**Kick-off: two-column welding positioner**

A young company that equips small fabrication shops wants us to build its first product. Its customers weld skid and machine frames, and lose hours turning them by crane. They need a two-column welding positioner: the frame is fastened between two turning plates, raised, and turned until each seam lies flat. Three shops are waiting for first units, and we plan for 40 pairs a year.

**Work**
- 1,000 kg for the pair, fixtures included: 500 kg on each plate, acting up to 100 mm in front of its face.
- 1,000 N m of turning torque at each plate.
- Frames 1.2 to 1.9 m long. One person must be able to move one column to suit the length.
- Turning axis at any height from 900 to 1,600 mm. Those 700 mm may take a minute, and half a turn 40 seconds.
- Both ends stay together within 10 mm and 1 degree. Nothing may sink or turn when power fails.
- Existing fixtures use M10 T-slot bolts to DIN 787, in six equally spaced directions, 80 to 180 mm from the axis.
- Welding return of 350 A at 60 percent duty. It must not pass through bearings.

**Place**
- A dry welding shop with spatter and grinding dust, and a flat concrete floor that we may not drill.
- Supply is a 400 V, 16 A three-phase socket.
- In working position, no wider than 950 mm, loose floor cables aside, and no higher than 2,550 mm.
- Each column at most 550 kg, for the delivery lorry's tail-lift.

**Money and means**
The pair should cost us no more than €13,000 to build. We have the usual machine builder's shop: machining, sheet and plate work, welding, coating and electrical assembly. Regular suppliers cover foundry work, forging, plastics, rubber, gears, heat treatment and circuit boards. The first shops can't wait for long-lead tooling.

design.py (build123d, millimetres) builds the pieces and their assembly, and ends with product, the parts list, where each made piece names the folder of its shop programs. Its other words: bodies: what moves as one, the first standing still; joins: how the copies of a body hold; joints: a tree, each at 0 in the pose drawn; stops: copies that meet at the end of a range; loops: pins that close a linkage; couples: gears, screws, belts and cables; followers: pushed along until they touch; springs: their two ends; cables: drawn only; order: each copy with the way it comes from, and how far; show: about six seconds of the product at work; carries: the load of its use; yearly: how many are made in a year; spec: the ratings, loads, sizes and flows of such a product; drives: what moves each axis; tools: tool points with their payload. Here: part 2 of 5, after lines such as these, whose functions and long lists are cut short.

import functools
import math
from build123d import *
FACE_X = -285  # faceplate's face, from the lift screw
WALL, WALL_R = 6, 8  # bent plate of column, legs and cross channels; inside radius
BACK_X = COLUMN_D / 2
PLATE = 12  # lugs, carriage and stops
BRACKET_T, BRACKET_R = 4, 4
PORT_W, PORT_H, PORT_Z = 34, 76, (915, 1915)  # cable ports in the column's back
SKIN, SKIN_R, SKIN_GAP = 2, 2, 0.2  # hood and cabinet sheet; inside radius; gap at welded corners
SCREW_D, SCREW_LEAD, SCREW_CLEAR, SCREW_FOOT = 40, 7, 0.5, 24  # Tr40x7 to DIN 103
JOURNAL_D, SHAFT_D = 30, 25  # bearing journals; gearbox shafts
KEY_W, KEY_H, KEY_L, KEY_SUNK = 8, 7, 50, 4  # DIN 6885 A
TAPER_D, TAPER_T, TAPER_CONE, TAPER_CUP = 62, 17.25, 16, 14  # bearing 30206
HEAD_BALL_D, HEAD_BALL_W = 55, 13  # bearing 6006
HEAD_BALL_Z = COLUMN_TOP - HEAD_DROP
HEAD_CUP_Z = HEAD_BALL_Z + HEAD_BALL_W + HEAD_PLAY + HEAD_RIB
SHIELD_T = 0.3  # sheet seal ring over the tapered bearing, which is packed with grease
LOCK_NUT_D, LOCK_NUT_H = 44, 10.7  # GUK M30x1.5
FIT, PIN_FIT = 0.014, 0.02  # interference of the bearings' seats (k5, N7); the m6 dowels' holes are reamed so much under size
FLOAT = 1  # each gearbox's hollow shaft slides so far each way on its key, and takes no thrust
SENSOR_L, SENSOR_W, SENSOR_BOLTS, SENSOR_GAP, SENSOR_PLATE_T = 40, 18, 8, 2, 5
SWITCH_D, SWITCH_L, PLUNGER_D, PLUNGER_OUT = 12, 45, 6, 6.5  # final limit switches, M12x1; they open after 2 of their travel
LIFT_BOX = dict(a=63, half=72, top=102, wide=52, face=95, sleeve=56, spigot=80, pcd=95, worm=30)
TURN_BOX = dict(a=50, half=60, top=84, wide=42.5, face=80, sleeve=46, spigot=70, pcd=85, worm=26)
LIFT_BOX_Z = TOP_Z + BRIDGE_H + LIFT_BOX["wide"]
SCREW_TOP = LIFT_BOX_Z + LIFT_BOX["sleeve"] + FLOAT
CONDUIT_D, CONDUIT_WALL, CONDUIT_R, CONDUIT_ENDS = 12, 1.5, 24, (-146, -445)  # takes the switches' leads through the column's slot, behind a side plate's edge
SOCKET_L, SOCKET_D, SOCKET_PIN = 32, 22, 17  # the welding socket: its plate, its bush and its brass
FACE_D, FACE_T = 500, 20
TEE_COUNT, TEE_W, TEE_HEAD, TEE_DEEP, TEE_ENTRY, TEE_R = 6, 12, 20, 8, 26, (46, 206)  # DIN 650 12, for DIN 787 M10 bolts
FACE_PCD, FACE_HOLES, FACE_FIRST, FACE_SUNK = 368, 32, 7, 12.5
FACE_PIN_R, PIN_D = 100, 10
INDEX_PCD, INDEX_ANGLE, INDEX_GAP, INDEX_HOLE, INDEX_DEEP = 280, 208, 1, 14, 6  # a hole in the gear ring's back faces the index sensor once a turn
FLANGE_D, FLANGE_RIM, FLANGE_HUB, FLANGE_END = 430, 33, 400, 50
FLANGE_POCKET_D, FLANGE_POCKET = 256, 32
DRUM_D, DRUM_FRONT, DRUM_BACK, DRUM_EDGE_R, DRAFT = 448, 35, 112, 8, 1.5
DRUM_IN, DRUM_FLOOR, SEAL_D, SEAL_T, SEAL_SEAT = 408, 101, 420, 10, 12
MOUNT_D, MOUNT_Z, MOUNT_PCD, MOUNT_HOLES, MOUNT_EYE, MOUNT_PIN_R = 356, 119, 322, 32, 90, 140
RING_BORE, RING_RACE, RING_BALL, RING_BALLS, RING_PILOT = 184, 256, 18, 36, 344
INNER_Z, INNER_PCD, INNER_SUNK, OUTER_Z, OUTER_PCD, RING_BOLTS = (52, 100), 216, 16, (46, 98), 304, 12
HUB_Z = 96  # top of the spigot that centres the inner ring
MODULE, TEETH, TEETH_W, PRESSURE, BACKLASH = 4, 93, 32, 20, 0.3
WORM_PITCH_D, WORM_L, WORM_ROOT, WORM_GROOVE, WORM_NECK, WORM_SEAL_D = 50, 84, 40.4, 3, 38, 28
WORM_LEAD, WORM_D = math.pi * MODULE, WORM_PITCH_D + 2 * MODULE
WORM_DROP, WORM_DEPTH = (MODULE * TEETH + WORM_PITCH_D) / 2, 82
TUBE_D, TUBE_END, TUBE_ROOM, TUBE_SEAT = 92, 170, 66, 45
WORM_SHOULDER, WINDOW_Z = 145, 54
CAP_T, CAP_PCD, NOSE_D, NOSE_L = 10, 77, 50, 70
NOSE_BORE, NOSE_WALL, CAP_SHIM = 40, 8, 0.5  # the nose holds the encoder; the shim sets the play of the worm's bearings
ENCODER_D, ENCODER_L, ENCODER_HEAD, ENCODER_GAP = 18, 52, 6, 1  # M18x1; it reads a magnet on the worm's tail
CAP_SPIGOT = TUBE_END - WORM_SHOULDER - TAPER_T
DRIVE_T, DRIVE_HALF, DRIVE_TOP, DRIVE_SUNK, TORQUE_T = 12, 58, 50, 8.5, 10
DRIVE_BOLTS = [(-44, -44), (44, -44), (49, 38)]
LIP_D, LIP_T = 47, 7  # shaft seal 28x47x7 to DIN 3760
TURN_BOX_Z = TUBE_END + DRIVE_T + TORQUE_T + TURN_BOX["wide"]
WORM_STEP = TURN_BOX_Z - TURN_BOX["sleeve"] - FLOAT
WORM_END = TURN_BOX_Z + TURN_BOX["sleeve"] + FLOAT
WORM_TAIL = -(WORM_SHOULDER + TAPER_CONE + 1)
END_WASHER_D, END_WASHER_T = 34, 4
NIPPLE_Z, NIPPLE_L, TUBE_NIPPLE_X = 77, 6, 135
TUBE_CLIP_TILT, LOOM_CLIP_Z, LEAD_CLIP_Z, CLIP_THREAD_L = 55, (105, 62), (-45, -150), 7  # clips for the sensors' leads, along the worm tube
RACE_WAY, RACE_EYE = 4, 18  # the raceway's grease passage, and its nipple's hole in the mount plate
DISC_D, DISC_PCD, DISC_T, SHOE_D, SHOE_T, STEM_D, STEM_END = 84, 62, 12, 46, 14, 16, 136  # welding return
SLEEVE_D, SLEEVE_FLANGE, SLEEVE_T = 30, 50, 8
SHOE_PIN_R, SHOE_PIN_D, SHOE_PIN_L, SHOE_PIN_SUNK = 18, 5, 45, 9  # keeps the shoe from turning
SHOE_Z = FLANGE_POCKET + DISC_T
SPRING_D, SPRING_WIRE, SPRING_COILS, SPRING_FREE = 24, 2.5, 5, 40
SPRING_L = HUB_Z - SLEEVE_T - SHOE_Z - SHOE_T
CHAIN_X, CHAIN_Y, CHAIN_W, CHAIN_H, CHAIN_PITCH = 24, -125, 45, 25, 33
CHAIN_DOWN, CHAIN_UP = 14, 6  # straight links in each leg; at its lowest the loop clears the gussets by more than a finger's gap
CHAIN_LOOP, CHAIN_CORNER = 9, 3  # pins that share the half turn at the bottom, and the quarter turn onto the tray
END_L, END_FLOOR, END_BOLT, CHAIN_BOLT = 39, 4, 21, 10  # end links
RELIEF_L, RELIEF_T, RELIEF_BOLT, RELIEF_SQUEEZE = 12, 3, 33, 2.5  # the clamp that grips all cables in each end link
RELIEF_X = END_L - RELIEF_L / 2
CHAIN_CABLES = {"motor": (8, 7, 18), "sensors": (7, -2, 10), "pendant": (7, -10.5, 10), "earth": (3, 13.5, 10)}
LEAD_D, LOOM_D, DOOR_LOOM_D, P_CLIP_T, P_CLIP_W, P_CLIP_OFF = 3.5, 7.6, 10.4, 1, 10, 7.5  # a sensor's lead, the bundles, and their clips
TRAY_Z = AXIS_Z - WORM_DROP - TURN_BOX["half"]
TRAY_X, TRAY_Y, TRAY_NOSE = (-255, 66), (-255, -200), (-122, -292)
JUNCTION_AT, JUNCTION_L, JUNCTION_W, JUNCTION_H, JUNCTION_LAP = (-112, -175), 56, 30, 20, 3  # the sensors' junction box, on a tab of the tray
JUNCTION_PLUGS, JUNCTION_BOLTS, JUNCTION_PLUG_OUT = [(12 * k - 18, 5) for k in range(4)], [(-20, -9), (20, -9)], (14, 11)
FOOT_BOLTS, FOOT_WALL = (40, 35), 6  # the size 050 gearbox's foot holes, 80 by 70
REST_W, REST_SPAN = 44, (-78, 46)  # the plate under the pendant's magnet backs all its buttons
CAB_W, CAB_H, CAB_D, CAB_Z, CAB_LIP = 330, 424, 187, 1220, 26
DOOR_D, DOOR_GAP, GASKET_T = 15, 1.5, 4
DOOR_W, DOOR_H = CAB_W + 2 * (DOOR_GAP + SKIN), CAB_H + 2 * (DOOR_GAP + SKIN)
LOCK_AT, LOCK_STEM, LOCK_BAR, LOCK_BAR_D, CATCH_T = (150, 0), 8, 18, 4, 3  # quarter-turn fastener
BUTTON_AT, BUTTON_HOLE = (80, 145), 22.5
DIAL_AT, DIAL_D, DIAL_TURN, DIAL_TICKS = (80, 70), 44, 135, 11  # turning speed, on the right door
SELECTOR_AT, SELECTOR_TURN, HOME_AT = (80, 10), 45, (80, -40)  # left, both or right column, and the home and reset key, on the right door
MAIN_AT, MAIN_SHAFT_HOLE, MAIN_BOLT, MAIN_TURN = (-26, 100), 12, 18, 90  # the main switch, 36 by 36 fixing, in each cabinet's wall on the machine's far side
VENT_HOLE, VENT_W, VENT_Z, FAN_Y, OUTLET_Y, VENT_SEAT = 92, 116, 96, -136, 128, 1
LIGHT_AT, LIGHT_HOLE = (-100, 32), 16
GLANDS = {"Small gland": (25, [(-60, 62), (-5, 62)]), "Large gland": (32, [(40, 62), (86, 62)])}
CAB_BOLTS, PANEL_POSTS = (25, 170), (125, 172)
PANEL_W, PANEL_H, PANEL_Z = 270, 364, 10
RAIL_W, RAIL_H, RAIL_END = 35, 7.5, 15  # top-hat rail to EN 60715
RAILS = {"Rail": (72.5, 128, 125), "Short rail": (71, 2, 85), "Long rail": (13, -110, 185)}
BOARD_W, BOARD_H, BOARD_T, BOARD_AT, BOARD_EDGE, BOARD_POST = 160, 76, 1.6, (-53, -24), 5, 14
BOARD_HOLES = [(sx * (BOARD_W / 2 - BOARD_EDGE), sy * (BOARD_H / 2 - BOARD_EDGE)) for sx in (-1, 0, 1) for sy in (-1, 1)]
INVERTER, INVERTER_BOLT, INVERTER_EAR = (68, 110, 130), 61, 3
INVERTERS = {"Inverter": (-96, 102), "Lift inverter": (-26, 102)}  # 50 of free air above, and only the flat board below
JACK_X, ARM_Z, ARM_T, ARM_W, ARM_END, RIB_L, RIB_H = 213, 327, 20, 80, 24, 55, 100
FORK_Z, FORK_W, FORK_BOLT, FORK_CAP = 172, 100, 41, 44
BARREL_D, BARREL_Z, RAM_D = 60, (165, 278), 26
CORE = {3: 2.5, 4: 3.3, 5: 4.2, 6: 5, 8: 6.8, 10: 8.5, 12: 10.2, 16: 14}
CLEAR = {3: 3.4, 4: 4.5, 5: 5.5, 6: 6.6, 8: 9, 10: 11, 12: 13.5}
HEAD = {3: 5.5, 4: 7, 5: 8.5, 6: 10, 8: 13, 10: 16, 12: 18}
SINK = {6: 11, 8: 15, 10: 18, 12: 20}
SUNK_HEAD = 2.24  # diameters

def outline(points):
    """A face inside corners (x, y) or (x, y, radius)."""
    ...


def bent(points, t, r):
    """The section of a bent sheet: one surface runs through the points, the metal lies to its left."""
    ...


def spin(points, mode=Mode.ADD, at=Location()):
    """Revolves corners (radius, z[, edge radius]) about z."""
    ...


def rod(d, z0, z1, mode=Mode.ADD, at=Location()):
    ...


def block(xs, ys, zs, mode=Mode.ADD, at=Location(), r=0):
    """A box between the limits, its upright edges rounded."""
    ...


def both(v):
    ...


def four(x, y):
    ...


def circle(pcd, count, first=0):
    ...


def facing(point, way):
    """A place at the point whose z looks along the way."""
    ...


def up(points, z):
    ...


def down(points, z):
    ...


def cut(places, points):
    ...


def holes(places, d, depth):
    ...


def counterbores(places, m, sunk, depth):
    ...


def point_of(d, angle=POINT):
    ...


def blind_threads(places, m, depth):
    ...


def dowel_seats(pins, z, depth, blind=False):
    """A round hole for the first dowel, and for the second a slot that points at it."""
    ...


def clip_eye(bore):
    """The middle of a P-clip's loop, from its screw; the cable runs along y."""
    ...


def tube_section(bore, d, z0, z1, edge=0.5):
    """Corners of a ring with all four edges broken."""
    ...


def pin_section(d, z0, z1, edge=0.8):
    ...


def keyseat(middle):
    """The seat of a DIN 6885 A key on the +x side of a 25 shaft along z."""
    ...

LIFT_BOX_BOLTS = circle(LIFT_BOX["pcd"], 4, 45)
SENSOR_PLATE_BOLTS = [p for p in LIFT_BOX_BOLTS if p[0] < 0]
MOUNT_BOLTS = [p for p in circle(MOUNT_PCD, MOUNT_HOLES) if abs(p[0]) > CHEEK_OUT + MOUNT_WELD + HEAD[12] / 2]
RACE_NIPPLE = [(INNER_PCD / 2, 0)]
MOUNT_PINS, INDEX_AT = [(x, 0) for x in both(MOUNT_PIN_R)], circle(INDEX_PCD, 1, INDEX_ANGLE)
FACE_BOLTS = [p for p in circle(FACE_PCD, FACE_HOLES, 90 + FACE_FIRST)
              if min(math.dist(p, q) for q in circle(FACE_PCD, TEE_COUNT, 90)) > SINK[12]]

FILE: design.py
FACE_PINS = [(x, 0) for x in both(FACE_PIN_R)]
FACE_PIN_L, FACE_EDGE = 11, 1.5
OUTER_BOLTS, INNER_BOLTS = circle(OUTER_PCD, RING_BOLTS, 15), circle(INNER_PCD, RING_BOLTS, 15)


def make_faceplate():
    with BuildPart() as part:
        with BuildSketch():
            Circle(FACE_D / 2)
        extrude(amount=FACE_T)
        chamfer(part.edges().filter_by(GeomType.CIRCLE), FACE_EDGE)
        with BuildSketch():
            with PolarLocations(sum(TEE_R) / 2, TEE_COUNT, 90):
                SlotCenterToCenter(TEE_R[1] - TEE_R[0], TEE_W)
            with PolarLocations(TEE_R[0], TEE_COUNT, 90):
                Circle(TEE_ENTRY / 2)
        extrude(amount=FACE_T, mode=Mode.SUBTRACT)
        with BuildSketch(Plane.XY.offset(FACE_T)):  # room for the bolts' heads
            with PolarLocations(sum(TEE_R) / 2, TEE_COUNT, 90):
                SlotCenterToCenter(TEE_R[1] - TEE_R[0], TEE_HEAD)
        extrude(amount=-TEE_DEEP, mode=Mode.SUBTRACT)
        counterbores(down(FACE_BOLTS, 0), 12, FACE_SUNK, FACE_T)
        dowel_seats(FACE_PINS, FACE_T, FACE_PIN_L, blind=True)
    return part.part


FLANGE_SUNK, FLANGE_RECESS_D = 13, RING_PILOT + 0.1
DISC_BOLTS = circle(DISC_PCD, 2, 90)


def make_output_flange():
    rim, hub, recess, pocket = FLANGE_D / 2, FLANGE_HUB / 2, FLANGE_RECESS_D / 2, FLANGE_POCKET_D / 2
    with BuildPart() as part:
        spin([(0, FACE_T), (rim, FACE_T), (rim, FLANGE_RIM), (hub, FLANGE_RIM), (hub, FLANGE_END - 1), (hub - 1, FLANGE_END), (recess + 0.5, FLANGE_END), (recess, FLANGE_END - 0.5),
              (recess, OUTER_Z[0]), (pocket, OUTER_Z[0]), (pocket, FLANGE_POCKET), (0, FLANGE_POCKET)])
        counterbores(down(OUTER_BOLTS, FACE_T), 12, FLANGE_SUNK, OUTER_Z[0] - FACE_T)
        holes(down(FACE_BOLTS, FACE_T), 12, FLANGE_END - FACE_T)
        holes(down(FACE_PINS, FACE_T), PIN_D - PIN_FIT, FLANGE_POCKET - FACE_T)
        holes(down(DISC_BOLTS, FACE_T), 8, FLANGE_POCKET - FACE_T)
    return part.part


TUBE = Plane(origin=(0, -WORM_DROP, WORM_DEPTH), x_dir=(0, 0, 1), z_dir=(-1, 0, 0)).location  # z toward the gearmotor, y up
CAP_BOLTS = [(0, y) for y in both(CAP_PCD / 2)]
CAP_THREAD_L = 18
on_tube = lambda z, tilt: TUBE * Rot(0, 0, -tilt) * Pos(TUBE_D / 2, 0, z) * Rot(0, 90, 0)
# Grease nipples, with the wall under each: the teeth, the mesh, the worm's two bearings and the raceway.
NIPPLES = [(facing((0, DRUM_D / 2, NIPPLE_Z), (0, 1, 0)), (DRUM_D - DRUM_IN) / 2), (on_tube(0, 90), (TUBE_D - TUBE_ROOM) / 2),
           *((on_tube(z, 0), (TUBE_D - TAPER_D) / 2) for z in both(TUBE_NIPPLE_X)), (up(RACE_NIPPLE, MOUNT_Z)[0], MOUNT_Z - INNER_Z[1])]
TUBE_CLIPS = [on_tube(z, TUBE_CLIP_TILT) * Rot(0, 0, 90) for z in LOOM_CLIP_Z + LEAD_CLIP_Z]


def drum_section(stock=0):
    """The drum as cast, parted at the worm's axis; stock lies on the faces that are machined."""
    lean, r = math.tan(math.radians(DRAFT)), DRUM_D / 2
    front, back, seat, hub = DRUM_FRONT - stock, MOUNT_Z + stock, INNER_Z[1] - stock, HUB_Z - stock
    inner, pad = DRUM_IN / 2, RING_RACE / 2 - 2
    rim = [(inner + 2, front)] if stock else [(SEAL_D / 2 + 1, front), (SEAL_D / 2, front + 1), (SEAL_D / 2, front + SEAL_SEAT), (inner + 2 * (DRUM_FLOOR - front - SEAL_SEAT) / (DRUM_FLOOR - front), front + SEAL_SEAT)]
    spigot = [(RING_BORE / 2 + stock + 0.5, seat), (RING_BORE / 2 + stock, hub)] if stock else [((RING_BORE - 0.05) / 2, seat), ((RING_BORE - 0.05) / 2, hub + 0.5), ((RING_BORE - 0.05) / 2 - 0.5, hub)]
    return [(0, back), (MOUNT_D / 2 + 2 - stock / 2, back), (MOUNT_D / 2 + 2 + (MOUNT_Z - DRUM_BACK) / 2, DRUM_BACK, 4), (r - lean * (DRUM_BACK - WORM_DEPTH), DRUM_BACK, DRUM_EDGE_R), (r, WORM_DEPTH),
            (r - lean * (WORM_DEPTH - front), front), *rim, (inner, DRUM_FLOOR, 5), (pad + 1, DRUM_FLOOR), (pad - stock, seat), *spigot, (0, hub)]


def housing_body(stock=0):
    """Drum and worm tube, without the tube's core."""
    section = drum_section(stock)
    inside = section[6:]
    with BuildPart() as part:
        rod(TUBE_D, -TUBE_END - stock, TUBE_END + stock, at=TUBE)
        spin([(0, 0), (inside[0][0], 0), *inside], Mode.SUBTRACT)
        spin(section)
    return part.part


def worm_room(mode):
    """The cored room round the worm, and its window toward the ring."""
    half = TUBE_END - TUBE_SEAT
    rod(TUBE_ROOM, -half, half, mode, TUBE)
    block(both(half), (-WORM_DROP, -RING_RACE / 2 - 20), (WINDOW_Z, DRUM_FLOOR), mode)


def make_slew_housing():
    with BuildPart() as part:
        add(housing_body())
        worm_room(Mode.SUBTRACT)
        for end in (TUBE * Pos(0, 0, TUBE_END), TUBE * Rot(0, 180, 0) * Pos(0, 0, TUBE_END)):
            cut([end], [(0, 0), (TAPER_D / 2 + 1, 0), (TAPER_D / 2, -1), (TAPER_D / 2, -TUBE_SEAT), (0, -TUBE_SEAT)])
            blind_threads([end * p for p in up(CAP_BOLTS, 0)], 8, CAP_THREAD_L)
        holes(up(MOUNT_BOLTS + INNER_BOLTS, MOUNT_Z), 12, MOUNT_Z - INNER_Z[1])
        holes(up(MOUNT_PINS, MOUNT_Z), PIN_D - PIN_FIT, MOUNT_Z - DRUM_FLOOR)
        holes([Pos(0, 0, MOUNT_Z)], SLEEVE_D, MOUNT_Z - HUB_Z)
        holes(up(INDEX_AT, MOUNT_Z), CLEAR[12], MOUNT_Z - DRUM_FLOOR)
        blind_threads(TUBE_CLIPS, 4, CLIP_THREAD_L)
        for place, wall in NIPPLES:
            holes([place], 6, wall + 2)
    return part.part


def worm_section():
    tail, seat, neck, tip, seal, shaft = WORM_TAIL, (JOURNAL_D + FIT) / 2, WORM_NECK / 2, WORM_D / 2, WORM_SEAL_D / 2, (SHAFT_D - 0.02) / 2
    half, ramp = WORM_L / 2, (WORM_D - WORM_NECK) / 4
    return [(0, tail), (seat - 1, tail), (seat, tail + 1), (seat, -WORM_SHOULDER), (neck, -WORM_SHOULDER), (neck, -half - ramp), (tip, -half), (tip, half), (neck, half + ramp),
            (neck, WORM_SHOULDER), (seat, WORM_SHOULDER), (seat, -tail), (seal, 2 - tail), (seal, WORM_STEP - 1), (seal - 0.5, WORM_STEP), (shaft, WORM_STEP), (shaft, WORM_END - 1), (shaft - 1, WORM_END), (0, WORM_END)]


WORM_THREADS, WORM_THREAD_L = up([(0, 0)], WORM_END) + down([(0, 0)], WORM_TAIL), 20


def make_worm():
    """Single start, right hand, straight flanks; a groove looks toward +y at z = 0."""
    out = WORM_D / 2 + 0.5
    wide = WORM_GROOVE / 2 + (out - WORM_ROOT / 2) * math.tan(math.radians(PRESSURE))
    groove = Plane.XZ * outline([(WORM_ROOT / 2, -WORM_GROOVE / 2), (out, -wide), (out, wide), (WORM_ROOT / 2, WORM_GROOVE / 2)])
    turn = Solid.sweep(groove, Wire([Edge.make_helix(WORM_LEAD, WORM_LEAD, WORM_PITCH_D / 2)]), is_frenet=True)
    with BuildPart() as part:
        spin(worm_section())
        for k in range(-5, 5):
            add(Pos(0, 0, k * WORM_LEAD) * Rot(0, 0, 90) * turn, mode=Mode.SUBTRACT, clean=False)
        keyseat(TURN_BOX_Z)
        blind_threads(WORM_THREADS, 8, WORM_THREAD_L)
    return part.part


def cap_section():
    spigot, foot, rim, nose, end = (TAPER_D - 0.04) / 2, -CAP_SPIGOT - CAP_SHIM, TUBE_D / 2, NOSE_D / 2, CAP_T + NOSE_L
    return [(0, end - NOSE_WALL), (NOSE_BORE / 2, end - NOSE_WALL), (NOSE_BORE / 2, -3), (spigot - 4, -3), (spigot - 4, foot), (spigot - 0.5, foot), (spigot, foot + 0.5), (spigot, 0), (rim, 0), (rim, CAP_T - 0.5),
            (rim - 0.5, CAP_T), (nose, CAP_T), (nose, end - 2), (nose - 2, end), (0, end)]


def make_worm_cap():
    with BuildPart() as part:
        spin(cap_section())
        holes(up(CAP_BOLTS, CAP_T), CLEAR[8], CAP_T)
        holes([Pos(0, 0, CAP_T + NOSE_L)], ENCODER_D, NOSE_WALL)
    return part.part


def make_cap_shim():
    with BuildPart() as part:
        with BuildSketch():
            Circle(TUBE_D / 2)
            Circle((TAPER_D + 0.5) / 2, mode=Mode.SUBTRACT)
            with Locations(CAP_BOLTS):
                Circle(CLEAR[8] / 2, mode=Mode.SUBTRACT)
        extrude(amount=CAP_SHIM)
    return part.part


DRIVE_OUTLINE = [(-DRIVE_HALF, -DRIVE_HALF, 10), (DRIVE_HALF, -DRIVE_HALF, 10), (DRIVE_HALF, DRIVE_TOP, 8), (-DRIVE_HALF, DRIVE_TOP, 20)]
DRIVE_EYE, LIP_Z = 40, DRIVE_T - LIP_T
TURN_BOX_BOLTS = circle(TURN_BOX["pcd"], 4, 45)


def make_drive_flange():
    """Bears on the worm's bearing, holds its seal and carries the torque plate; z = 0 lies on the housing."""
    spigot = (TAPER_D - 0.04) / 2
    with BuildPart() as part:
        with BuildSketch():
            add(outline(DRIVE_OUTLINE))
        extrude(amount=DRIVE_T)
        spin([(spigot - 4, 0), (spigot - 4, -CAP_SPIGOT), (spigot - 0.5, -CAP_SPIGOT), (spigot, 0.5 - CAP_SPIGOT), (spigot, 0)])
        cut([Pos(0, 0, 0)], [(0, 0), (DRIVE_EYE / 2, 0), (DRIVE_EYE / 2, LIP_Z), (LIP_D / 2, LIP_Z), (LIP_D / 2, DRIVE_T - 0.5), (LIP_D / 2 + 0.5, DRIVE_T), (0, DRIVE_T)])
        counterbores(up(CAP_BOLTS, DRIVE_T), 8, DRIVE_SUNK, DRIVE_T)
        holes(up(TURN_BOX_BOLTS, DRIVE_T), SINK[8], DRIVE_SUNK)  # room for the heads of the gearbox's screws
        holes(up(DRIVE_BOLTS, DRIVE_T), CLEAR[8], DRIVE_T)
    return part.part


def make_torque_plate():
    """Fits the size 050 gearbox's face: spigot 70, four M8 on 85. The gearmotor comes off with it, by three screws."""
    with BuildPart() as part:
        with BuildSketch():
            add(outline(DRIVE_OUTLINE))
            Circle((TURN_BOX["spigot"] + 0.5) / 2, mode=Mode.SUBTRACT)
        extrude(amount=TORQUE_T)
        holes(up(TURN_BOX_BOLTS, TORQUE_T), CLEAR[8], TORQUE_T)
        holes(up(DRIVE_BOLTS, TORQUE_T), 8, TORQUE_T)
    return part.part


def make_end_washer():
    with BuildPart() as part:
        with BuildSketch():
            Circle(END_WASHER_D / 2)
            Circle(CLEAR[8] / 2, mode=Mode.SUBTRACT)
        extrude(amount=END_WASHER_T)
    return part.part


DISC_SUNK, SHOE_PIN = 8.5, [(SHOE_PIN_R, 0)]
DISC = pin_section(DISC_D, 0, DISC_T, 0.5)
SHOE_L, SHOE_THREAD_L = STEM_END - SHOE_Z, 16
SHOE = [(0, 0), (SHOE_D / 2 - 1, 0), (SHOE_D / 2, 1), (SHOE_D / 2, SHOE_T), ((STEM_D - 0.1) / 2, SHOE_T), ((STEM_D - 0.1) / 2, SHOE_L - 0.5), ((STEM_D - 0.1) / 2 - 0.5, SHOE_L), (0, SHOE_L)]
SLEEVE_L = MOUNT_Z - HUB_Z
SLEEVE = [(STEM_D / 2 + 0.5, -SLEEVE_T), (SLEEVE_FLANGE / 2, -SLEEVE_T), (SLEEVE_FLANGE / 2, 0), ((SLEEVE_D - 0.05) / 2, 0), ((SLEEVE_D - 0.05) / 2, SLEEVE_L - 1), ((SLEEVE_D - 0.05) / 2 - 1, SLEEVE_L),
          (STEM_D / 2, SLEEVE_L), (STEM_D / 2, 0.5 - SLEEVE_T)]


def make_contact_disc():
    with BuildPart() as part:
        spin(DISC)
        counterbores(up(DISC_BOLTS, DISC_T), 8, DISC_SUNK, DISC_T)
    return part.part


def make_contact_shoe():
    with BuildPart() as part:
        spin(SHOE)
        blind_threads([Pos(0, 0, SHOE_L)], 8, SHOE_THREAD_L)
        r, depth = (SHOE_PIN_D - PIN_FIT) / 2, SHOE_PIN_SUNK + 1
        cut(up(SHOE_PIN, SHOE_T), [(0, 0), (r, 0), (r, -depth), (0, -depth - point_of(SHOE_PIN_D))])
    return part.part


def make_contact_sleeve():
    with BuildPart() as part:
        spin(SLEEVE)
        holes(down(SHOE_PIN, -SLEEVE_T), SHOE_PIN_D + 0.3, SLEEVE_T)
    return part.part


def make_contact_spring():
    with BuildPart() as part:
        with BuildSketch():
            Circle(SPRING_D / 2)
            Circle(SPRING_D / 2 - SPRING_WIRE, mode=Mode.SUBTRACT)
        extrude(amount=SPRING_L)
    return part.part


def chain_bends(shift=0):
    """The angle at each pin, from the anchor on; the loop moves up by one link for two pitches of lift."""
    return [0] * (CHAIN_DOWN - shift) + [180 / CHAIN_LOOP] * CHAIN_LOOP + [0] * (CHAIN_UP - 1 + shift) + [90 / CHAIN_CORNER] * CHAIN_CORNER


def chain_links():
    """The place of each link at its first pin, the tray's end link last; x runs along the chain, y toward the loop's outside."""
    links, here = [], Plane(origin=(CHAIN_X, CHAIN_Y, 0), x_dir=(0, 0, -1), z_dir=(1, 0, 0)).location
    for angle in chain_bends():
        links.append(here * Rot(0, 0, -angle))
        here = links[-1] * Pos(CHAIN_PITCH, 0, 0)
    return [Pos(0, 0, TRAY_Z + CHAIN_H / 2 - links[-1].position.Z) * link for link in links]


LINKS = chain_links()
TRAY_HOLES = [(FACE_X + WORM_DEPTH + x, -TURN_BOX_Z - FOOT_BOLTS[1]) for x in both(FOOT_BOLTS[0])]
CHAIN_HOLES = [(CHAIN_X + x, LINKS[-1].position.Y + y) for y, span in ((END_BOLT, CHAIN_BOLT), (RELIEF_X, RELIEF_BOLT)) for x in both(span)]
JUNCTION_THREADS, TRAY_CLIP_AT = [(JUNCTION_AT[0] + x, JUNCTION_AT[1] + y) for x, y in JUNCTION_BOLTS], (JUNCTION_AT[0] + 8, JUNCTION_AT[1] + 3)


def make_chain_tray():
    """Hangs under the gearbox, and carries the drag chain's moving end and the junction box; z = 0 is its top."""
    (left, right), (near, far), (nose, edge) = TRAY_X, TRAY_Y, TRAY_NOSE
    (first, last), tab = (JUNCTION_AT[0] + s for s in both(JUNCTION_L / 2 + JUNCTION_LAP)), JUNCTION_AT[1] + JUNCTION_W / 2 + JUNCTION_LAP
    with BuildPart() as part:
        with BuildSketch():
            add(outline([(left, far, 5), (left, edge, 5), (nose, edge, 5), (nose, near, 12), (right, near, 5), (right, far, 5), (last, far, 5), (last, tab, 5), (first, tab, 5), (first, far, 5)]))
        extrude(amount=-WALL)
        holes(up(TRAY_HOLES, 0), CLEAR[8], WALL)
        holes(up(CHAIN_HOLES, 0), CLEAR[5], WALL)
        holes(up([*JUNCTION_THREADS, TRAY_CLIP_AT], 0), 4, WALL)
    return part.part


def make_pendant_rest():
    """Welded to the tray's edge; the pendant's back lies on z = 0."""
    with BuildPart() as part:
        with BuildSketch():
            with Locations((0, sum(REST_SPAN) / 2)):
                RectangleRounded(REST_W, REST_SPAN[1] - REST_SPAN[0], 8)
        extrude(amount=-WALL)
    return part.part


# ================================================================ cabinet
VENTS = {"Filter fan": facing((CAB_W / 2, FAN_Y, VENT_Z), (1, 0, 0)), "Outlet filter": facing((-CAB_W / 2, OUTLET_Y, VENT_Z), (-1, 0, 0))}
GLAND_PLACES = {name: [facing((x, -CAB_H / 2, z), (0, -1, 0)) for x, z in spots] for name, (_, spots) in GLANDS.items()}
LIGHT_PLACE = facing((LIGHT_AT[0], CAB_H / 2, LIGHT_AT[1]), (0, 1, 0))
EARTH_AT, BOND_AT, DOOR_EARTH_AT, TRAY_EARTH_AT = (116, -150), (8, -196), (-90, 30), (58, -207)  # earth studs
EARTH_WASHER_T, EARTH_LUG_T, EARTH_LUG_L = 0.6, 0.8, 16
POST_D, BOARD_POST_D = 8.7, 4.2  # shanks of the self-clinching standoffs


def lock_slot(z):
    """Lets the fastener's cross pin through a sheet that starts at z."""
    rod(LOCK_STEM + 0.4, z, z + SKIN, Mode.SUBTRACT, Pos(*LOCK_AT))
    block(both(LOCK_BAR_D / 2 + 0.4), both(LOCK_BAR / 2 + 1), (z, z + SKIN), Mode.SUBTRACT, Pos(*LOCK_AT), 1)


def main_switch_place(wall):
    """On the outside of the cabinet's wall at +x (1) or -x (-1); y is up."""
    return Pos(wall * CAB_W / 2, *MAIN_AT) * Rot(0, 90 * wall, 0)


def make_cabinet(wall):
    """Back and sides in one blank, with a lip turned in on each side; the main switch sits in the given wall."""
    half = CAB_W / 2
    with BuildPart() as part:
        with BuildSketch(Plane.XZ):
            add(bent([(CAB_LIP - half, CAB_D), (-half, CAB_D), (-half, 0), (half, 0), (half, CAB_D), (half - CAB_LIP, CAB_D)], SKIN, SKIN_R))
        extrude(amount=CAB_H / 2, both=True)
        holes(up(four(*CAB_BOLTS), SKIN), CLEAR[6], SKIN)
        holes(up(four(*PANEL_POSTS), SKIN), POST_D, SKIN)
        holes(up([BOND_AT], SKIN), CLEAR[6], SKIN)
        for place in VENTS.values():
            block(both(VENT_HOLE / 2), both(VENT_HOLE / 2), (-SKIN, 0), Mode.SUBTRACT, place, 2)
        holes([main_switch_place(wall)], MAIN_SHAFT_HOLE, SKIN)
        holes([main_switch_place(wall) * p for p in up(four(MAIN_BOLT, MAIN_BOLT), 0)], CLEAR[4], SKIN)
        lock_slot(CAB_D - SKIN)
    return part.part

def cabinet_end(side):
    """The plate that closes the cabinet above (1) or below (-1), with its lip between the sides' lips."""
    at, half, front = Rot(0, 0, 90 - 90 * side), CAB_W / 2 - SKIN, CAB_D - SKIN - SKIN_R
    extrude(at * (Plane.YZ * bent([(CAB_H / 2, front - 1), (CAB_H / 2, CAB_D), (CAB_H / 2 - CAB_LIP, CAB_D)], SKIN, SKIN_R)), amount=CAB_W / 2 - CAB_LIP - SKIN_GAP, both=True)
    ear = [(half, SKIN, SKIN_R), (half, CAB_D - SKIN, SKIN_R), (CAB_W / 2 - CAB_LIP + SKIN_GAP, CAB_D - SKIN), (CAB_W / 2 - CAB_LIP + SKIN_GAP, front)]
    wall = outline(ear + [(-x, *rest) for x, *rest in ear[::-1]])
    extrude(at * (Plane.XZ.offset(-CAB_H / 2) * wall), amount=SKIN, dir=(0, -side, 0))


def make_cabinet_roof():
    with BuildPart() as part:
        cabinet_end(1)
        holes([LIGHT_PLACE], LIGHT_HOLE + 0.5, SKIN)
    return part.part


def make_cabinet_floor():
    with BuildPart() as part:
        cabinet_end(-1)
        for name, places in GLAND_PLACES.items():
            holes(places, GLANDS[name][0] + 0.5, SKIN)
    return part.part


def make_door():
    """A shallow tray; z = 0 is its outer face; x is as on the cabinet, y and z are turned over."""
    edge = SKIN + SKIN_R
    with BuildPart() as part:
        for across, along, turn in ((DOOR_W, DOOR_H, Rot(0, 0, 0)), (DOOR_H, DOOR_W, Rot(0, 0, 90))):
            line = [(-across / 2, DOOR_D), (-across / 2, 0), (across / 2, 0), (across / 2, DOOR_D)]
            extrude(turn * (Plane.XZ * bent(line, SKIN, SKIN_R)), amount=along / 2 - edge, both=True)
            for side in both(1):
                block(sorted((side * across / 2, side * (across / 2 - SKIN))), both(along / 2 - SKIN - SKIN_GAP), (edge, DOOR_D), at=turn)
        holes(up([(BUTTON_AT[0], -BUTTON_AT[1])], SKIN), BUTTON_HOLE, SKIN)
        holes(up([(x, -y) for x, y in (DIAL_AT, SELECTOR_AT, HOME_AT)], SKIN), LIGHT_HOLE + 0.5, SKIN)
        lock_slot(0)
    return part.part


RAIL_THREADS = [(x + s, y) for x, y, length in RAILS.values() for s in both(length / 2 - RAIL_END)]
INVERTER_THREADS = [(x, y + s) for x, y in INVERTERS.values() for s in both(INVERTER_BOLT)]
BOARD_POSTS = [(BOARD_AT[0] + x, BOARD_AT[1] + y) for x, y in BOARD_HOLES]


def make_panel():
    with BuildPart() as part:
        with BuildSketch():
            RectangleRounded(PANEL_W, PANEL_H, 6)
        extrude(amount=BRACKET_T)
        holes(up(four(*PANEL_POSTS), BRACKET_T), CLEAR[6], BRACKET_T)
        holes(up(RAIL_THREADS + INVERTER_THREADS, BRACKET_T), 4, BRACKET_T)
        holes(up(BOARD_POSTS, BRACKET_T), BOARD_POST_D, BRACKET_T)
    return part.part


# Upright headers for keyed screw plugs, along the board's long edges: middle, poles and pitch. The plugs are left undrawn
PLUGS = {"J1": ((-64, 30), 2, 3.81), "J2": ((-46.5, 30), 5, 3.81), "J3": ((25, 30), 9, 3.81), "J4": ((-37.5, -30), 7, 7.62),
         "J5": ((58, 30), 4, 3.81), "J6": ((37.5, -30), 8, 7.62), "J7": ((-20, 30), 7, 3.81)}
PLUG_H = 10


def make_control_board():
    with BuildPart() as part:
        with BuildSketch():
            Rectangle(BOARD_W, BOARD_H)
            with Locations(BOARD_HOLES):
                Circle(1.6, mode=Mode.SUBTRACT)
        extrude(amount=BOARD_T)
    return part.part


# ================================================================ jack brackets: x = 0 on the ram's axis
JACK_REACH = JACK_X - BACK_X
EYE_D = BARREL_D + 1
FORK_THREADS = [facing((0, y, PLATE / 2), (1, 0, 0)) for y in both(FORK_BOLT)]
FORK_THREAD_L, FORK_EAR = 14, 24


def make_jack_arm():
    with BuildPart() as part:
        with BuildSketch():
            add(outline([(-JACK_REACH, -ARM_W / 2), (ARM_END, -ARM_W / 2 + 10, 15), (ARM_END, ARM_W / 2 - 10, 15), (-JACK_REACH, ARM_W / 2)]))
        extrude(amount=ARM_T)
        holes([Pos(0, 0, ARM_T)], CLEAR[10], ARM_T)
    return part.part


def make_jack_rib():
    nose = 8
    with BuildPart() as part:
        with BuildSketch():
            Polygon((nose, 0), (RIB_L, 0), (RIB_L, nose), (nose, RIB_H), (0, RIB_H), (0, nose), align=None)
        extrude(amount=PLATE)
    return part.part


def make_jack_fork():
    with BuildPart() as part:
        with BuildSketch():
            with Locations((-JACK_REACH / 2, 0)):
                Rectangle(JACK_REACH, FORK_W)
            Circle(EYE_D / 2, mode=Mode.SUBTRACT)
        extrude(amount=PLATE)
        blind_threads(FORK_THREADS, 6, FORK_THREAD_L)
    return part.part


def make_fork_cap():
    half = FORK_W / 2
    with BuildPart() as part:
        with BuildSketch():
            add(outline([(0, -half), (FORK_EAR, -half, 2), (FORK_EAR, 17 - half, 2), (FORK_CAP, -22, 12), (FORK_CAP, 22, 12), (FORK_EAR, half - 17, 2), (FORK_EAR, half, 2), (0, half)]))
            Circle(EYE_D / 2, mode=Mode.SUBTRACT)
        extrude(amount=PLATE)
        holes([p * Pos(0, 0, FORK_EAR) for p in FORK_THREADS], CLEAR[6], FORK_EAR)
    return part.part


# ================================================================ bought parts
def hexagon(flats, z0, z1, mode=Mode.ADD, at=Location()):
    add(at * Solid.extrude(Pos(0, 0, z0) * outline(circle(flats / math.cos(math.pi / 6), 6)), (0, 0, z1 - z0)), mode=mode)


def make_revolved(points):
    with BuildPart() as part:
        spin(points)
    return part.part


def make_ring(bore, d, h):
    return make_revolved([(bore / 2, 0), (d / 2, 0), (d / 2, h), (bore / 2, h)])


def make_race(bore, d, h, track):
    """One ring of a ball bearing; the balls are drawn as a bead on the inner ring, which runs in the outer ring's groove."""
    with BuildPart() as part:
        spin(tube_section(bore, d, 0, h))
        with Locations((0, 0, h / 2)):
            Torus(track / 2, h / 4 + 0.05 * (bore > track), mode=Mode.SUBTRACT if bore > track else Mode.ADD)
    return part.part


def make_cap_screw(m, length):
    """ISO 4762."""
    r, edge = HEAD[m] / 2, m / 10
    with BuildPart() as part:
        spin([(0, -length), (m / 2 - 0.6, -length), (m / 2, 0.6 - length), (m / 2, 0), (r, 0), (r, m - edge), (r - edge, m), (0, m)])
        hexagon({3: 2.5, 4: 3, 5: 4, 6: 5, 8: 6, 10: 8, 12: 10}[m], 0.45 * m, m, Mode.SUBTRACT)
    return part.part


def make_button_screw(m, length):
    """ISO 7380."""
    r, h = {4: 3.8, 5: 4.75, 6: 5.25}[m], 0.55 * m
    with BuildPart() as part:
        spin([(0, -length), (m / 2 - 0.5, -length), (m / 2, 0.5 - length), (m / 2, 0), (r, 0), (r, 0.15 * h), (0.85 * r, 0.55 * h), (0.48 * r, h), (0, h)])
        hexagon({4: 2.5, 5: 3, 6: 4}[m], 0.35 * h, h, Mode.SUBTRACT)
    return part.part


def make_sunk_screw(m, length):
    """ISO 10642."""
    r = SUNK_HEAD * m / 2
    with BuildPart() as part:
        spin([(0, -length), (m / 2 - 0.6, -length), (m / 2, 0.6 - length), (m / 2, m / 2 - r), (r, 0), (0, 0)])
        hexagon({6: 4}[m], -0.44 * m, 0, Mode.SUBTRACT)
    return part.part


def make_nut(m, locking=False):
    """ISO 4032, or ISO 7040 with its nylon ring."""
    flats, h, ring = {5: (8, 4.7, 1.5), 8: (13, 6.8, 2.4)}[m]
    with BuildPart() as part:
        hexagon(flats, 0, h)
        if locking:
            rod(0.9 * flats, h, h + ring)
        rod(m, 0, h + ring, Mode.SUBTRACT)
    return part.part


def make_bearing_nut():
    with BuildPart() as part:
        spin(tube_section(JOURNAL_D, LOCK_NUT_D, 0, LOCK_NUT_H))
        for k in range(4):  # for the hook spanner
            block((LOCK_NUT_D / 2 - 2, LOCK_NUT_D), both(2.5), (0, LOCK_NUT_H), Mode.SUBTRACT, Rot(0, 0, 90 * k))
    return part.part


def make_dowel(length, d=PIN_D):
    r = d / 2
    return make_revolved([(0, 0), (r - 1, 0), (r, 1), (r, length - 1), (r - 1, length), (0, length)])


def make_clip(groove, d, t, mouth):
    with BuildPart() as part:
        with BuildSketch():
            Circle(d / 2)
            Circle(groove / 2, mode=Mode.SUBTRACT)
            Rectangle(mouth, d, align=(Align.CENTER, Align.MAX), mode=Mode.SUBTRACT)
        extrude(amount=t)
    return part.part


def make_key():
    """Lies in the keyseat of a shaft along z."""
    with BuildPart() as part:
        with BuildSketch(Plane.YZ.offset(SHAFT_D / 2 - KEY_SUNK)):
            SlotOverall(KEY_L, KEY_W, rotation=90)
        extrude(amount=KEY_H)
    return part.part


def make_lock_nut(m, flats, h):
    with BuildPart() as part:
        hexagon(flats, 0, h)
        rod(m, 0, h, Mode.SUBTRACT)
    return part.part


def make_taper_cup():
    """Its back face lies on z = 0."""
    return make_revolved([(TAPER_D / 2 - 5.5, 0), (TAPER_D / 2, 0, 1), (TAPER_D / 2, TAPER_CUP), (TAPER_D / 2 - 2, TAPER_CUP)])


def make_taper_cone():
    """Cone, rollers and cage as one, standing in the cup."""
    low, r = TAPER_T - TAPER_CONE, TAPER_D / 2 - 5.55
    return make_revolved([(JOURNAL_D / 2, low), (r + low / 4, low), (r + TAPER_CUP / 4, TAPER_CUP), (r - 3, TAPER_T - 1), (r - 4, TAPER_T), (JOURNAL_D / 2, TAPER_T, 1)])


def make_bearing_shield():
    """Turns with the cone, on which z = 0 lies; its rim slides on the cup."""
    r, rim = TAPER_D / 2 - 1, TAPER_CUP - TAPER_T
    return make_revolved([(JOURNAL_D / 2, 0), (r, 0), (r, rim), (r + SHIELD_T, rim), (r + SHIELD_T, SHIELD_T), (JOURNAL_D / 2, SHIELD_T)])


def make_lip_seal(bore, d, t):
    """As sold: the lip is smaller than its shaft, the case larger than its seat."""
    a, b = bore / 2 - 0.4, d / 2 + 0.1
    return make_revolved([(a, 0), (a + 2, 0), (a + 3, t - 2.5), (b - 2.5, t - 2.5), (b - 2.5, 0), (b, 0), (b, t), (a + 1.5, t), (a, 2)])


THREAD_Z, SCREW_THREAD_L = (60, HEAD_BALL_Z - 10), 24
LOCK_NUT_Z = HEAD_CUP_Z + TAPER_T + SHIELD_T
SLEEVE_Z = LIFT_BOX_Z - LIFT_BOX["sleeve"] - FLOAT


def make_lift_screw():
    """Rolled, and sold with its ends machined; z is the height above the floor. It hangs from its head, and its foot slides in the bearing."""
    r, journal, shaft = SCREW_D / 2, JOURNAL_D / 2, (SHAFT_D - 0.02) / 2
    with BuildPart() as part:
        spin([(0, SCREW_FOOT), (shaft - 1, SCREW_FOOT), (shaft, SCREW_FOOT + 1), (shaft, THREAD_Z[0] - 12), (r - 4, THREAD_Z[0] - 4), (r, THREAD_Z[0]), (r, THREAD_Z[1]), (r - 2, THREAD_Z[1] + 2),
              (r - 2, HEAD_BALL_Z), (journal + FIT / 2, HEAD_BALL_Z), (journal + FIT / 2, HEAD_BALL_Z + HEAD_BALL_W), (journal, HEAD_BALL_Z + HEAD_BALL_W + 1),
              (journal, SLEEVE_Z), (shaft, SLEEVE_Z), (shaft, SCREW_TOP - 1), (shaft - 1, SCREW_TOP), (0, SCREW_TOP)])
        keyseat(LIFT_BOX_Z)
        blind_threads([Pos(0, 0, SCREW_TOP)], 12, SCREW_THREAD_L)
    return part.part


# Geared motors: the output along z, the worm and motor along x at y = a.
SLEEVE_OUT, WHEEL_HALF, BOX_THREAD_L = 42, 15, 14
LIFT_BOX_THREADS = down(LIFT_BOX_BOLTS, -LIFT_BOX["wide"]) + up(SENSOR_PLATE_BOLTS, LIFT_BOX["wide"])
TURN_BOX_THREADS = down(TURN_BOX_BOLTS, -TURN_BOX["wide"])
TURN_BOX_FEET = [Plane(origin=(x, -TURN_BOX["half"], FOOT_BOLTS[1]), x_dir=(0, 0, 1), z_dir=(0, -1, 0)).location for x in both(FOOT_BOLTS[0])]


def motor_face(box):
    return Pos(box["face"], box["a"], 0) * Rot(0, 90, 0)


def make_gear_case(box, motor, threads, feet=()):
    a, half, top, wide, face = (box[k] for k in ("a", "half", "top", "wide", "face"))
    at = motor_face(box)
    with BuildPart() as part:
        block(both(half), (-half, top), both(wide), r=6)
        with BuildSketch(Plane.XY.offset(wide)):  # the cast pockets between rim, ribs and bearing boss
            with Locations((0, (top - half) / 2)):
                RectangleRounded(2 * half - 12, top + half - 12, 4)
            Circle(box["pcd"] / 2 + 8, mode=Mode.SUBTRACT)
            with PolarLocations(0, 2, 45, 180):
                Rectangle(2 * top + half, 5, mode=Mode.SUBTRACT)
        extrude(amount=-9, mode=Mode.SUBTRACT)
        block((-half, 5 - half), (10 - half, a - 26), both(wide - 12), Mode.SUBTRACT)
        rod(box["spigot"], -wide - 3, wide + 3)
        rod(box["worm"] + 32, half - face - 2, 0, at=at)
        rod(motor["flange"], -8, 0, at=at)
        for p in up(circle(motor["flange"] - 20, 4, 45), 0):
            hexagon(10, -12, -8, at=at * p)
        rod(SLEEVE_OUT + 0.1, -wide - 3, wide + 3, Mode.SUBTRACT)
        rod(2 * a - box["worm"] + 6, *both(WHEEL_HALF + 0.1), Mode.SUBTRACT)
        rod(box["worm"] + 0.1, -half - face, 0, Mode.SUBTRACT, at)
        holes([at * Pos(0, 0, -half - face) * Rot(180, 0, 0)], box["worm"] + 16, 7)
        holes(up(circle(box["pcd"], 4, 45), wide), CORE[8], BOX_THREAD_L)  # the fixing holes that aren't used
        holes([facing((-half, y, z), (-1, 0, 0)) for y, z in four(half - 20, wide - 6)], CORE[8], 5)
        blind_threads(threads, 8, BOX_THREAD_L)
        for foot in feet:
            holes([foot], 8.5, FOOT_WALL)
            block(both(8), both(6.7), (-FOOT_WALL - 16, -FOOT_WALL), Mode.SUBTRACT, foot)
    return part.part


def make_gear_plug(box):
    with BuildPart() as part:
        rod(box["worm"] + 16, 0, 7, at=motor_face(box) * Pos(0, 0, -box["half"] - box["face"]))
    return part.part


def make_gear_wheel(box):
    """The worm wheel on its hollow shaft, located in the case; its teeth and bearings are left undrawn."""
    with BuildPart() as part:
        rod(SLEEVE_OUT, -box["sleeve"], box["sleeve"])
        rod(2 * box["a"] - box["worm"] - 1, -WHEEL_HALF, WHEEL_HALF)
        rod(SHAFT_D, -box["sleeve"], box["sleeve"], Mode.SUBTRACT)
        cut(down([(0, 0)], -box["sleeve"]), [(0, 0), (SHAFT_D / 2 + 0.8, 0), (SHAFT_D / 2, -0.8), (0, -0.8)])
        block((0, SHAFT_D / 2 + 3.3), both(KEY_W / 2), both(box["sleeve"]), Mode.SUBTRACT)
    return part.part


def make_motor(box, motor):
    """Finned frame with stator, brake magnet, fan cowl and terminal box."""
    r, end, cowl, at = motor["d"] / 2, motor["length"], motor["length"] - motor["cowl"], motor_face(box)
    lid = Pos(box["face"], box["a"], 0)
    with BuildPart() as part:
        spin([(0, 0), (motor["flange"] / 2, 0), (motor["flange"] / 2, 8), (r - 4, 12), (r - 4, 22), (r - 12, 22), (r - 12, cowl), (r, cowl), (r, end - 26), (r - 16, end, 8), (0, end)], at=at)
        with BuildSketch(Plane(at).offset(22)):
            with PolarLocations(r - 8, 28):
                Rectangle(12, 3)
        extrude(amount=cowl - 22)
        for boss in (at * Rot(0, 0, angle) * Pos(r, 0, z) * Rot(0, 90, 0) for z in motor["feet"] for angle in (45, 135)):
            block(both(8), both(12), (-14, 0), at=boss, r=2)
            holes([boss], CORE[8], 10)
        block((15, 105), (-motor["box"], 14 - r), both(42), at=lid, r=5)
        spin([(0, 0), (12, 0), (12, 6), (10, 6), (10, 18, 3), (0, 18)], at=lid * facing(*motor["gland"]))
        for way in circle(2, 4, 45):
            rod(8, r - 2, r + 2.5, at=at * facing((0, 0, cowl + 8), (*way, 0)))
        spin([(0, 0), (10.05, 0), (10.05, 14), (r - 20, 14), (r - 20, 40), (r / 2 + 0.4, 40), (r / 2 + 0.4, cowl - 40), (r - 20, cowl - 40), (r - 20, cowl - 14), (10.05, cowl - 14),
              (10.05, cowl + 4), (r - 18, cowl + 4), (r - 18, cowl + 13), (10.05, cowl + 13), (10.05, cowl + 32), (r - 14, cowl + 32), (r - 14, end - 14), (r - 22, end - 4), (0, end - 4)], Mode.SUBTRACT, at)
        with BuildSketch(Plane(at).offset(end)):  # the cowl's air slots
            with GridLocations(1, 11, 1, 5):
                Rectangle(r, 5)
        extrude(amount=-4, mode=Mode.SUBTRACT)
    return part.part


def make_rotor(box, motor):
    """Worm, shaft, rotor core, brake disc and fan."""
    r, cowl, worm, tail = motor["d"] / 2, motor["length"] - motor["cowl"], box["worm"] / 2, 9 - box["half"] - box["face"]
    with BuildPart() as part:
        spin([(0, tail), (worm, tail), (worm, -0.1), (10, -0.1), (10, 38), (r / 2, 38), (r / 2, cowl - 38), (10, cowl - 38), (10, cowl + 4.3), (r - 20, cowl + 4.3), (r - 20, cowl + 12.7), (10, cowl + 12.7),
              (10, cowl + 35), (r - 18, cowl + 35), (r - 18, cowl + 46), (14, cowl + 52), (0, cowl + 52)], at=motor_face(box))
    return part.part


RACE_Z, OUTER_THREAD_L = 76, 22


def make_inner_ring():
    """With its balls, and the grease passage from its back to the raceway."""
    with BuildPart() as part:
        spin(tube_section(RING_BORE, RING_RACE - 4, *INNER_Z))
        holes(up(RACE_NIPPLE, INNER_Z[1]), RACE_WAY, INNER_Z[1] - RACE_Z + RACE_WAY)
        holes([facing((RING_RACE / 2, 0, RACE_Z), (1, 0, 0))], RACE_WAY - 1, (RING_RACE - INNER_PCD) / 2)
        with Locations(up(circle(RING_RACE, RING_BALLS, 180 / RING_BALLS), RACE_Z)):
            Sphere(RING_BALL / 2)
        counterbores(down(INNER_BOLTS, INNER_Z[0]), 12, INNER_SUNK, INNER_Z[1] - INNER_Z[0])
    return part.part


def flank(r, z, side):
    """The angle from a tooth's middle to the flank that the worm generates, at radius r and z from the wheel's mid-plane."""
    pitch, slope = MODULE * TEETH / 2, math.tan(math.radians(PRESSURE))

    def room(a):
        y = WORM_DROP - r * math.cos(a)
        half = (WORM_GROOVE - BACKLASH) / 2 + (math.hypot(y, z) - WORM_ROOT / 2) * slope
        return (half + side * (MODULE / 2 * math.atan2(z, y) - r * math.sin(a))) / pitch + side * a

    return side * min(room(math.radians(k / 10)) for k in range(-150, 151))


def gear_wire(z):
    """The teeth's section, one of them toward -y; root and tip wrap round the worm."""
    root = WORM_DROP - math.sqrt((WORM_PITCH_D / 2 + 1.25 * MODULE) ** 2 - z ** 2)
    tip = MODULE * (TEETH / 2 + 1 + (2 * z / TEETH_W) ** 2)
    left, right = ([(r, flank(r, z, side)) for r in (root, (root + tip) / 2, tip)] for side in both(1))
    at, edges = lambda k, r, angle: Vector(r * math.cos(a := angle - math.pi / 2 + 2 * math.pi * k / TEETH), r * math.sin(a), WORM_DEPTH + z), []
    for k in range(TEETH):
        edges += [Edge.make_three_point_arc(*(at(k, *p) for p in left)), Edge.make_line(at(k, *left[2]), at(k, *right[2])),
                  Edge.make_three_point_arc(*(at(k, *p) for p in right[::-1])), Edge.make_line(at(k, *right[0]), at(k + 1, *left[0]))]
    return Wire(edges)


def make_outer_ring():
    """Its throated teeth touch the worm along lines."""
    with BuildPart() as part:
        add(Solid.make_loft([gear_wire(k * TEETH_W / 4) for k in range(-2, 3)]))
        rod(RING_PILOT, OUTER_Z[0], WORM_DEPTH - TEETH_W / 2)
        rod(RING_RACE + 4, *OUTER_Z, Mode.SUBTRACT)
        with Locations((0, 0, RACE_Z)):
            Torus(RING_RACE / 2, RING_BALL / 2 + 0.05, mode=Mode.SUBTRACT)
        blind_threads(down(OUTER_BOLTS, OUTER_Z[0]), 12, OUTER_THREAD_L)
        holes(up(INDEX_AT, OUTER_Z[1]), INDEX_HOLE, INDEX_DEEP)
    return part.part


def make_nipple(angle=0):
    """DIN 71412 A, or B with its head at 45 degrees."""
    body = 8 if angle else 4
    with BuildPart() as part:
        rod(6, -NIPPLE_L, 0)
        hexagon(9 if angle else 7, 0, body)
        spin([(0, 0), (2.2, 0), (2.2, body + 1), (3.2, body + 2.5), (2, body + 5), (0, body + 5)], at=Pos(0, 0, body / 2) * Rot(angle, 0, 0))
    return part.part


MAGNET_L = TUBE_END + CAP_SHIM + CAP_T + NOSE_L - ENCODER_L - ENCODER_GAP + WORM_TAIL
MAGNET_THREAD_L = 12


def make_encoder_magnet():
    """A magnet in the tip of a stainless stud."""
    with BuildPart() as part:
        spin([(0, -MAGNET_THREAD_L), (3.4, -MAGNET_THREAD_L), (4, 0.6 - MAGNET_THREAD_L), (4, 0), (6, 0), (6, MAGNET_L), (0, MAGNET_L)])
        hexagon(13, MAGNET_L - 8, MAGNET_L)
    return part.part


def make_encoder():
    with BuildPart() as part:
        spin(pin_section(ENCODER_D, -ENCODER_L, 1))
        hexagon(22, 0, ENCODER_HEAD)
    return part.part


LUG_T = 3


def make_cable_lug():
    with BuildPart() as part:
        block(both(9), (-20, 9), (0, LUG_T), r=4)
        rod(14, 16, 38, at=facing((0, 0, 7), (0, -1, 0)))
        rod(8.4, 0, LUG_T, Mode.SUBTRACT)
    return part.part


def make_earth_lug():
    """A ring terminal; its crimp barrel looks along +y."""
    with BuildPart() as part:
        rod(10, 0, EARTH_LUG_T)
        block(both(2), (0, EARTH_LUG_L - 4), (0, EARTH_LUG_T))
        rod(4.6, EARTH_LUG_L - 7, EARTH_LUG_L, at=facing((0, 0, 2.3), (0, 1, 0)))
        rod(5.3, 0, EARTH_LUG_T, Mode.SUBTRACT)
    return part.part


SOCKET_FRONT, SOCKET_BACK, SOCKET_THREAD_L, STUD_L = 8, 32, 14, 10


def make_stud():
    return make_revolved([(0, 0), (2.5, 0), (2.5, STUD_L), (0, STUD_L)])


def make_socket_bush():
    """Insulates the socket from the carriage."""
    return make_revolved([(SOCKET_PIN / 2, -SOCKET_THREAD_L), (SOCKET_D / 2, -SOCKET_THREAD_L), (SOCKET_D / 2, 0), (15, 0), (15, SOCKET_FRONT), (SOCKET_PIN / 2, SOCKET_FRONT)])


def make_return_socket():
    """For the welding set's 13 mm bayonet plug."""
    return make_revolved([(0, -SOCKET_BACK), (SOCKET_PIN / 2, -SOCKET_BACK), (SOCKET_PIN / 2, SOCKET_FRONT - 2), (6.5, SOCKET_FRONT - 2), (6.5, -18), (0, -18)])


SENSOR_SUNK = 6


def make_block_sensor():
    with BuildPart() as part:
        block(both(SENSOR_L / 2), both(SENSOR_W / 2), (0, SENSOR_W), r=2)
        cut(up([(s, 0) for s in both(SENSOR_BOLTS)], SENSOR_W), [(0, 0), (4, 0), (4, -SENSOR_SUNK), (CLEAR[4] / 2, -SENSOR_SUNK), (CLEAR[4] / 2, -SENSOR_W), (0, -SENSOR_W)])
    return part.part


SWITCH_NUT_H, PLUNGER_NECK, PLUNGER_COLLAR = 6, 3, 2


def make_index_sensor():
    """Its active face lies on z = 0."""
    return make_revolved(pin_section(SWITCH_D, -SWITCH_L, 0, 0.5))


def make_switch_body():
    with BuildPart() as part:
        spin(pin_section(SWITCH_D, -SWITCH_L, 0, 0.5))
        rod(PLUNGER_D + 0.1, -PLUNGER_NECK, 0, Mode.SUBTRACT)
        rod(PLUNGER_D + 2.1, -PLUNGER_NECK - PLUNGER_COLLAR - PLUNGER_OUT, -PLUNGER_NECK, Mode.SUBTRACT)
    return part.part


def make_switch_plunger():
    r, low = PLUNGER_D / 2, -PLUNGER_NECK - PLUNGER_COLLAR
    return make_revolved([(0, low), (r + 1, low), (r + 1, -PLUNGER_NECK), (r, -PLUNGER_NECK), (r, PLUNGER_OUT, 1.5), (0, PLUNGER_OUT)])


def make_conduit_bush():
    """Lines the conduit's mouth, which lies on z = 0."""
    r = CONDUIT_D / 2 - CONDUIT_WALL
    return make_revolved([(r - 0.9, -8), (r + 0.03, -8), (r + 0.03, 0), (CONDUIT_D / 2, 0), (CONDUIT_D / 2, 2), (r - 0.9, 2, 1.5)])


def make_p_clip(bore, m):
    """Its two ends lie on z = 0, under the screw's head."""
    eye = clip_eye(bore) * Rot(90, 0, 0)
    with BuildPart() as part:
        block((-P_CLIP_W / 2, eye.position.X), both(P_CLIP_W / 2), (0, P_CLIP_T), r=1)
        rod(bore + 2 * P_CLIP_T - 0.1, *both(P_CLIP_W / 2), at=eye)
        rod(bore, *both(P_CLIP_W / 2), Mode.SUBTRACT, eye)
        rod(CLEAR[m], 0, P_CLIP_T, Mode.SUBTRACT)
    return part.part


JUNCTION_SUNK = 10


def make_junction_box():
    """Its trunk cable leaves toward +x. The four leads' angled M8 plugs are drawn with it"""
    out, high = JUNCTION_PLUG_OUT
    with BuildPart() as part:
        block(both(JUNCTION_L / 2), both(JUNCTION_W / 2), (0, JUNCTION_H), r=3)
        for plug in up(JUNCTION_PLUGS, JUNCTION_H):
            spin([(0, 0), (4, 0), (4, 1), (5, 1), (5, 6), (4.5, 6), (4.5, high + 5, 2), (0, high + 5)], at=plug)
            rod(6.5, 0, out, at=plug * facing((0, 0, high), (0, 1, 0)))
        holes(up(JUNCTION_BOLTS, JUNCTION_H), 8, JUNCTION_SUNK)
        holes(up(JUNCTION_BOLTS, JUNCTION_H), CLEAR[4], JUNCTION_H)
    return part.part


def make_grommet():
    """Lines a cable port; z = 0 is the wall's inner face."""
    with BuildPart() as part:
        for grow, z0, z1 in ((5, -1.5, 0), (0, 0, WALL), (5, WALL, WALL + 1.5)):
            with BuildSketch(Plane.XY.offset(z0)):
                SlotOverall(PORT_H + grow, PORT_W + grow, rotation=90)
                SlotOverall(PORT_H - 5, PORT_W - 5, rotation=90, mode=Mode.SUBTRACT)
            extrude(amount=z1 - z0)
    return part.part


LINK_PLATE, LINK_PIN, LINK_BAR = 3, 9, 2.4
LINK_OUTER, LINK_INNER = CHAIN_W / 2 - LINK_PLATE, CHAIN_W / 2 - 2 * LINK_PLATE - 0.2


def link_plates(pin, end, outer):
    """Two cheeks from a round end at the pin to a square one; the outer pair has the eyes, the inner pair the pins."""
    half, low = CHAIN_H / 2, LINK_OUTER if outer else LINK_INNER
    for side in both(1):
        zs = sorted((side * low, side * (low + LINK_PLATE)))
        block(sorted((pin, end)), both(half), zs)
        rod(CHAIN_H - 0.4, *zs, at=Pos(pin, 0))
        if outer:
            rod(LINK_PIN + 0.2, *zs, Mode.SUBTRACT, Pos(pin, 0))
        else:
            rod(LINK_PIN, *sorted((side * low, side * (CHAIN_W / 2 + 0.5))), at=Pos(pin, 0))


def make_chain_link():
    waist = (CHAIN_H / 2 + 0.5, CHAIN_PITCH - CHAIN_H / 2 - 0.5)
    with BuildPart() as part:
        block(waist, both(CHAIN_H / 2), both(CHAIN_W / 2))
        block(waist, both(CHAIN_H / 2 - LINK_BAR), both(LINK_INNER), Mode.SUBTRACT)
        link_plates(0, waist[1], True)
        link_plates(CHAIN_PITCH, waist[0], False)
    return part.part


END_HOLES = [facing((-END_BOLT, CHAIN_H / 2, s), (0, 1, 0)) for s in both(CHAIN_BOLT)]
TAIL_HOLES = [facing((END_BOLT, -CHAIN_H / 2, s), (0, -1, 0)) for s in both(CHAIN_BOLT)]


def make_chain_head():
    """The end link on the column."""
    with BuildPart() as part:
        block((-END_L, -CHAIN_H / 2 - 3), (CHAIN_H / 2 - END_FLOOR, CHAIN_H / 2), both(LINK_INNER))
        link_plates(0, -END_L, False)
        holes(END_HOLES, CLEAR[5], END_FLOOR)
    return part.part


def make_chain_tail():
    """The end link on the tray."""
    with BuildPart() as part:
        block((CHAIN_H / 2 + 3, END_L), (-CHAIN_H / 2, END_FLOOR - CHAIN_H / 2), both(LINK_OUTER))
        link_plates(0, END_L, True)
        holes(TAIL_HOLES, CLEAR[5], END_FLOOR)
    return part.part


def make_relief_saddle():
    """Straddles an end link; its feet lie on z = 0, and the cables run along y."""
    half, top, foot = CHAIN_W / 2 + 0.3, CHAIN_H + 0.2, RELIEF_BOLT + 6
    with BuildPart() as part:
        with BuildSketch(Plane.XZ):
            add(bent([(-foot, 0), (-half, 0), (-half, top), (half, top), (half, 0), (foot, 0)], RELIEF_T, 0.5))
        extrude(amount=RELIEF_L / 2, both=True)
        holes(up([(x, 0) for x in both(RELIEF_BOLT)], RELIEF_T), CLEAR[5], RELIEF_T)
    return part.part


def make_relief_insert():
    """As sold; the saddle squeezes it against the end link's floor."""
    with BuildPart() as part:
        block(both(LINK_INNER), both(RELIEF_L / 2), (END_FLOOR, CHAIN_H + RELIEF_SQUEEZE))
        for d, across, high in CHAIN_CABLES.values():
            rod(d, *both(RELIEF_L / 2), Mode.SUBTRACT, facing((across, 0, high), (0, 1, 0)))
    return part.part


PENDANT_KEYS, PENDANT_STOP, PENDANT_BACK = [(0, 30 - 22 * k) for k in range(4)], (0, -66), 16
PENDANT_SHANK, KEY_SHANK_D = 8, 16  # the buttons screw into the housing
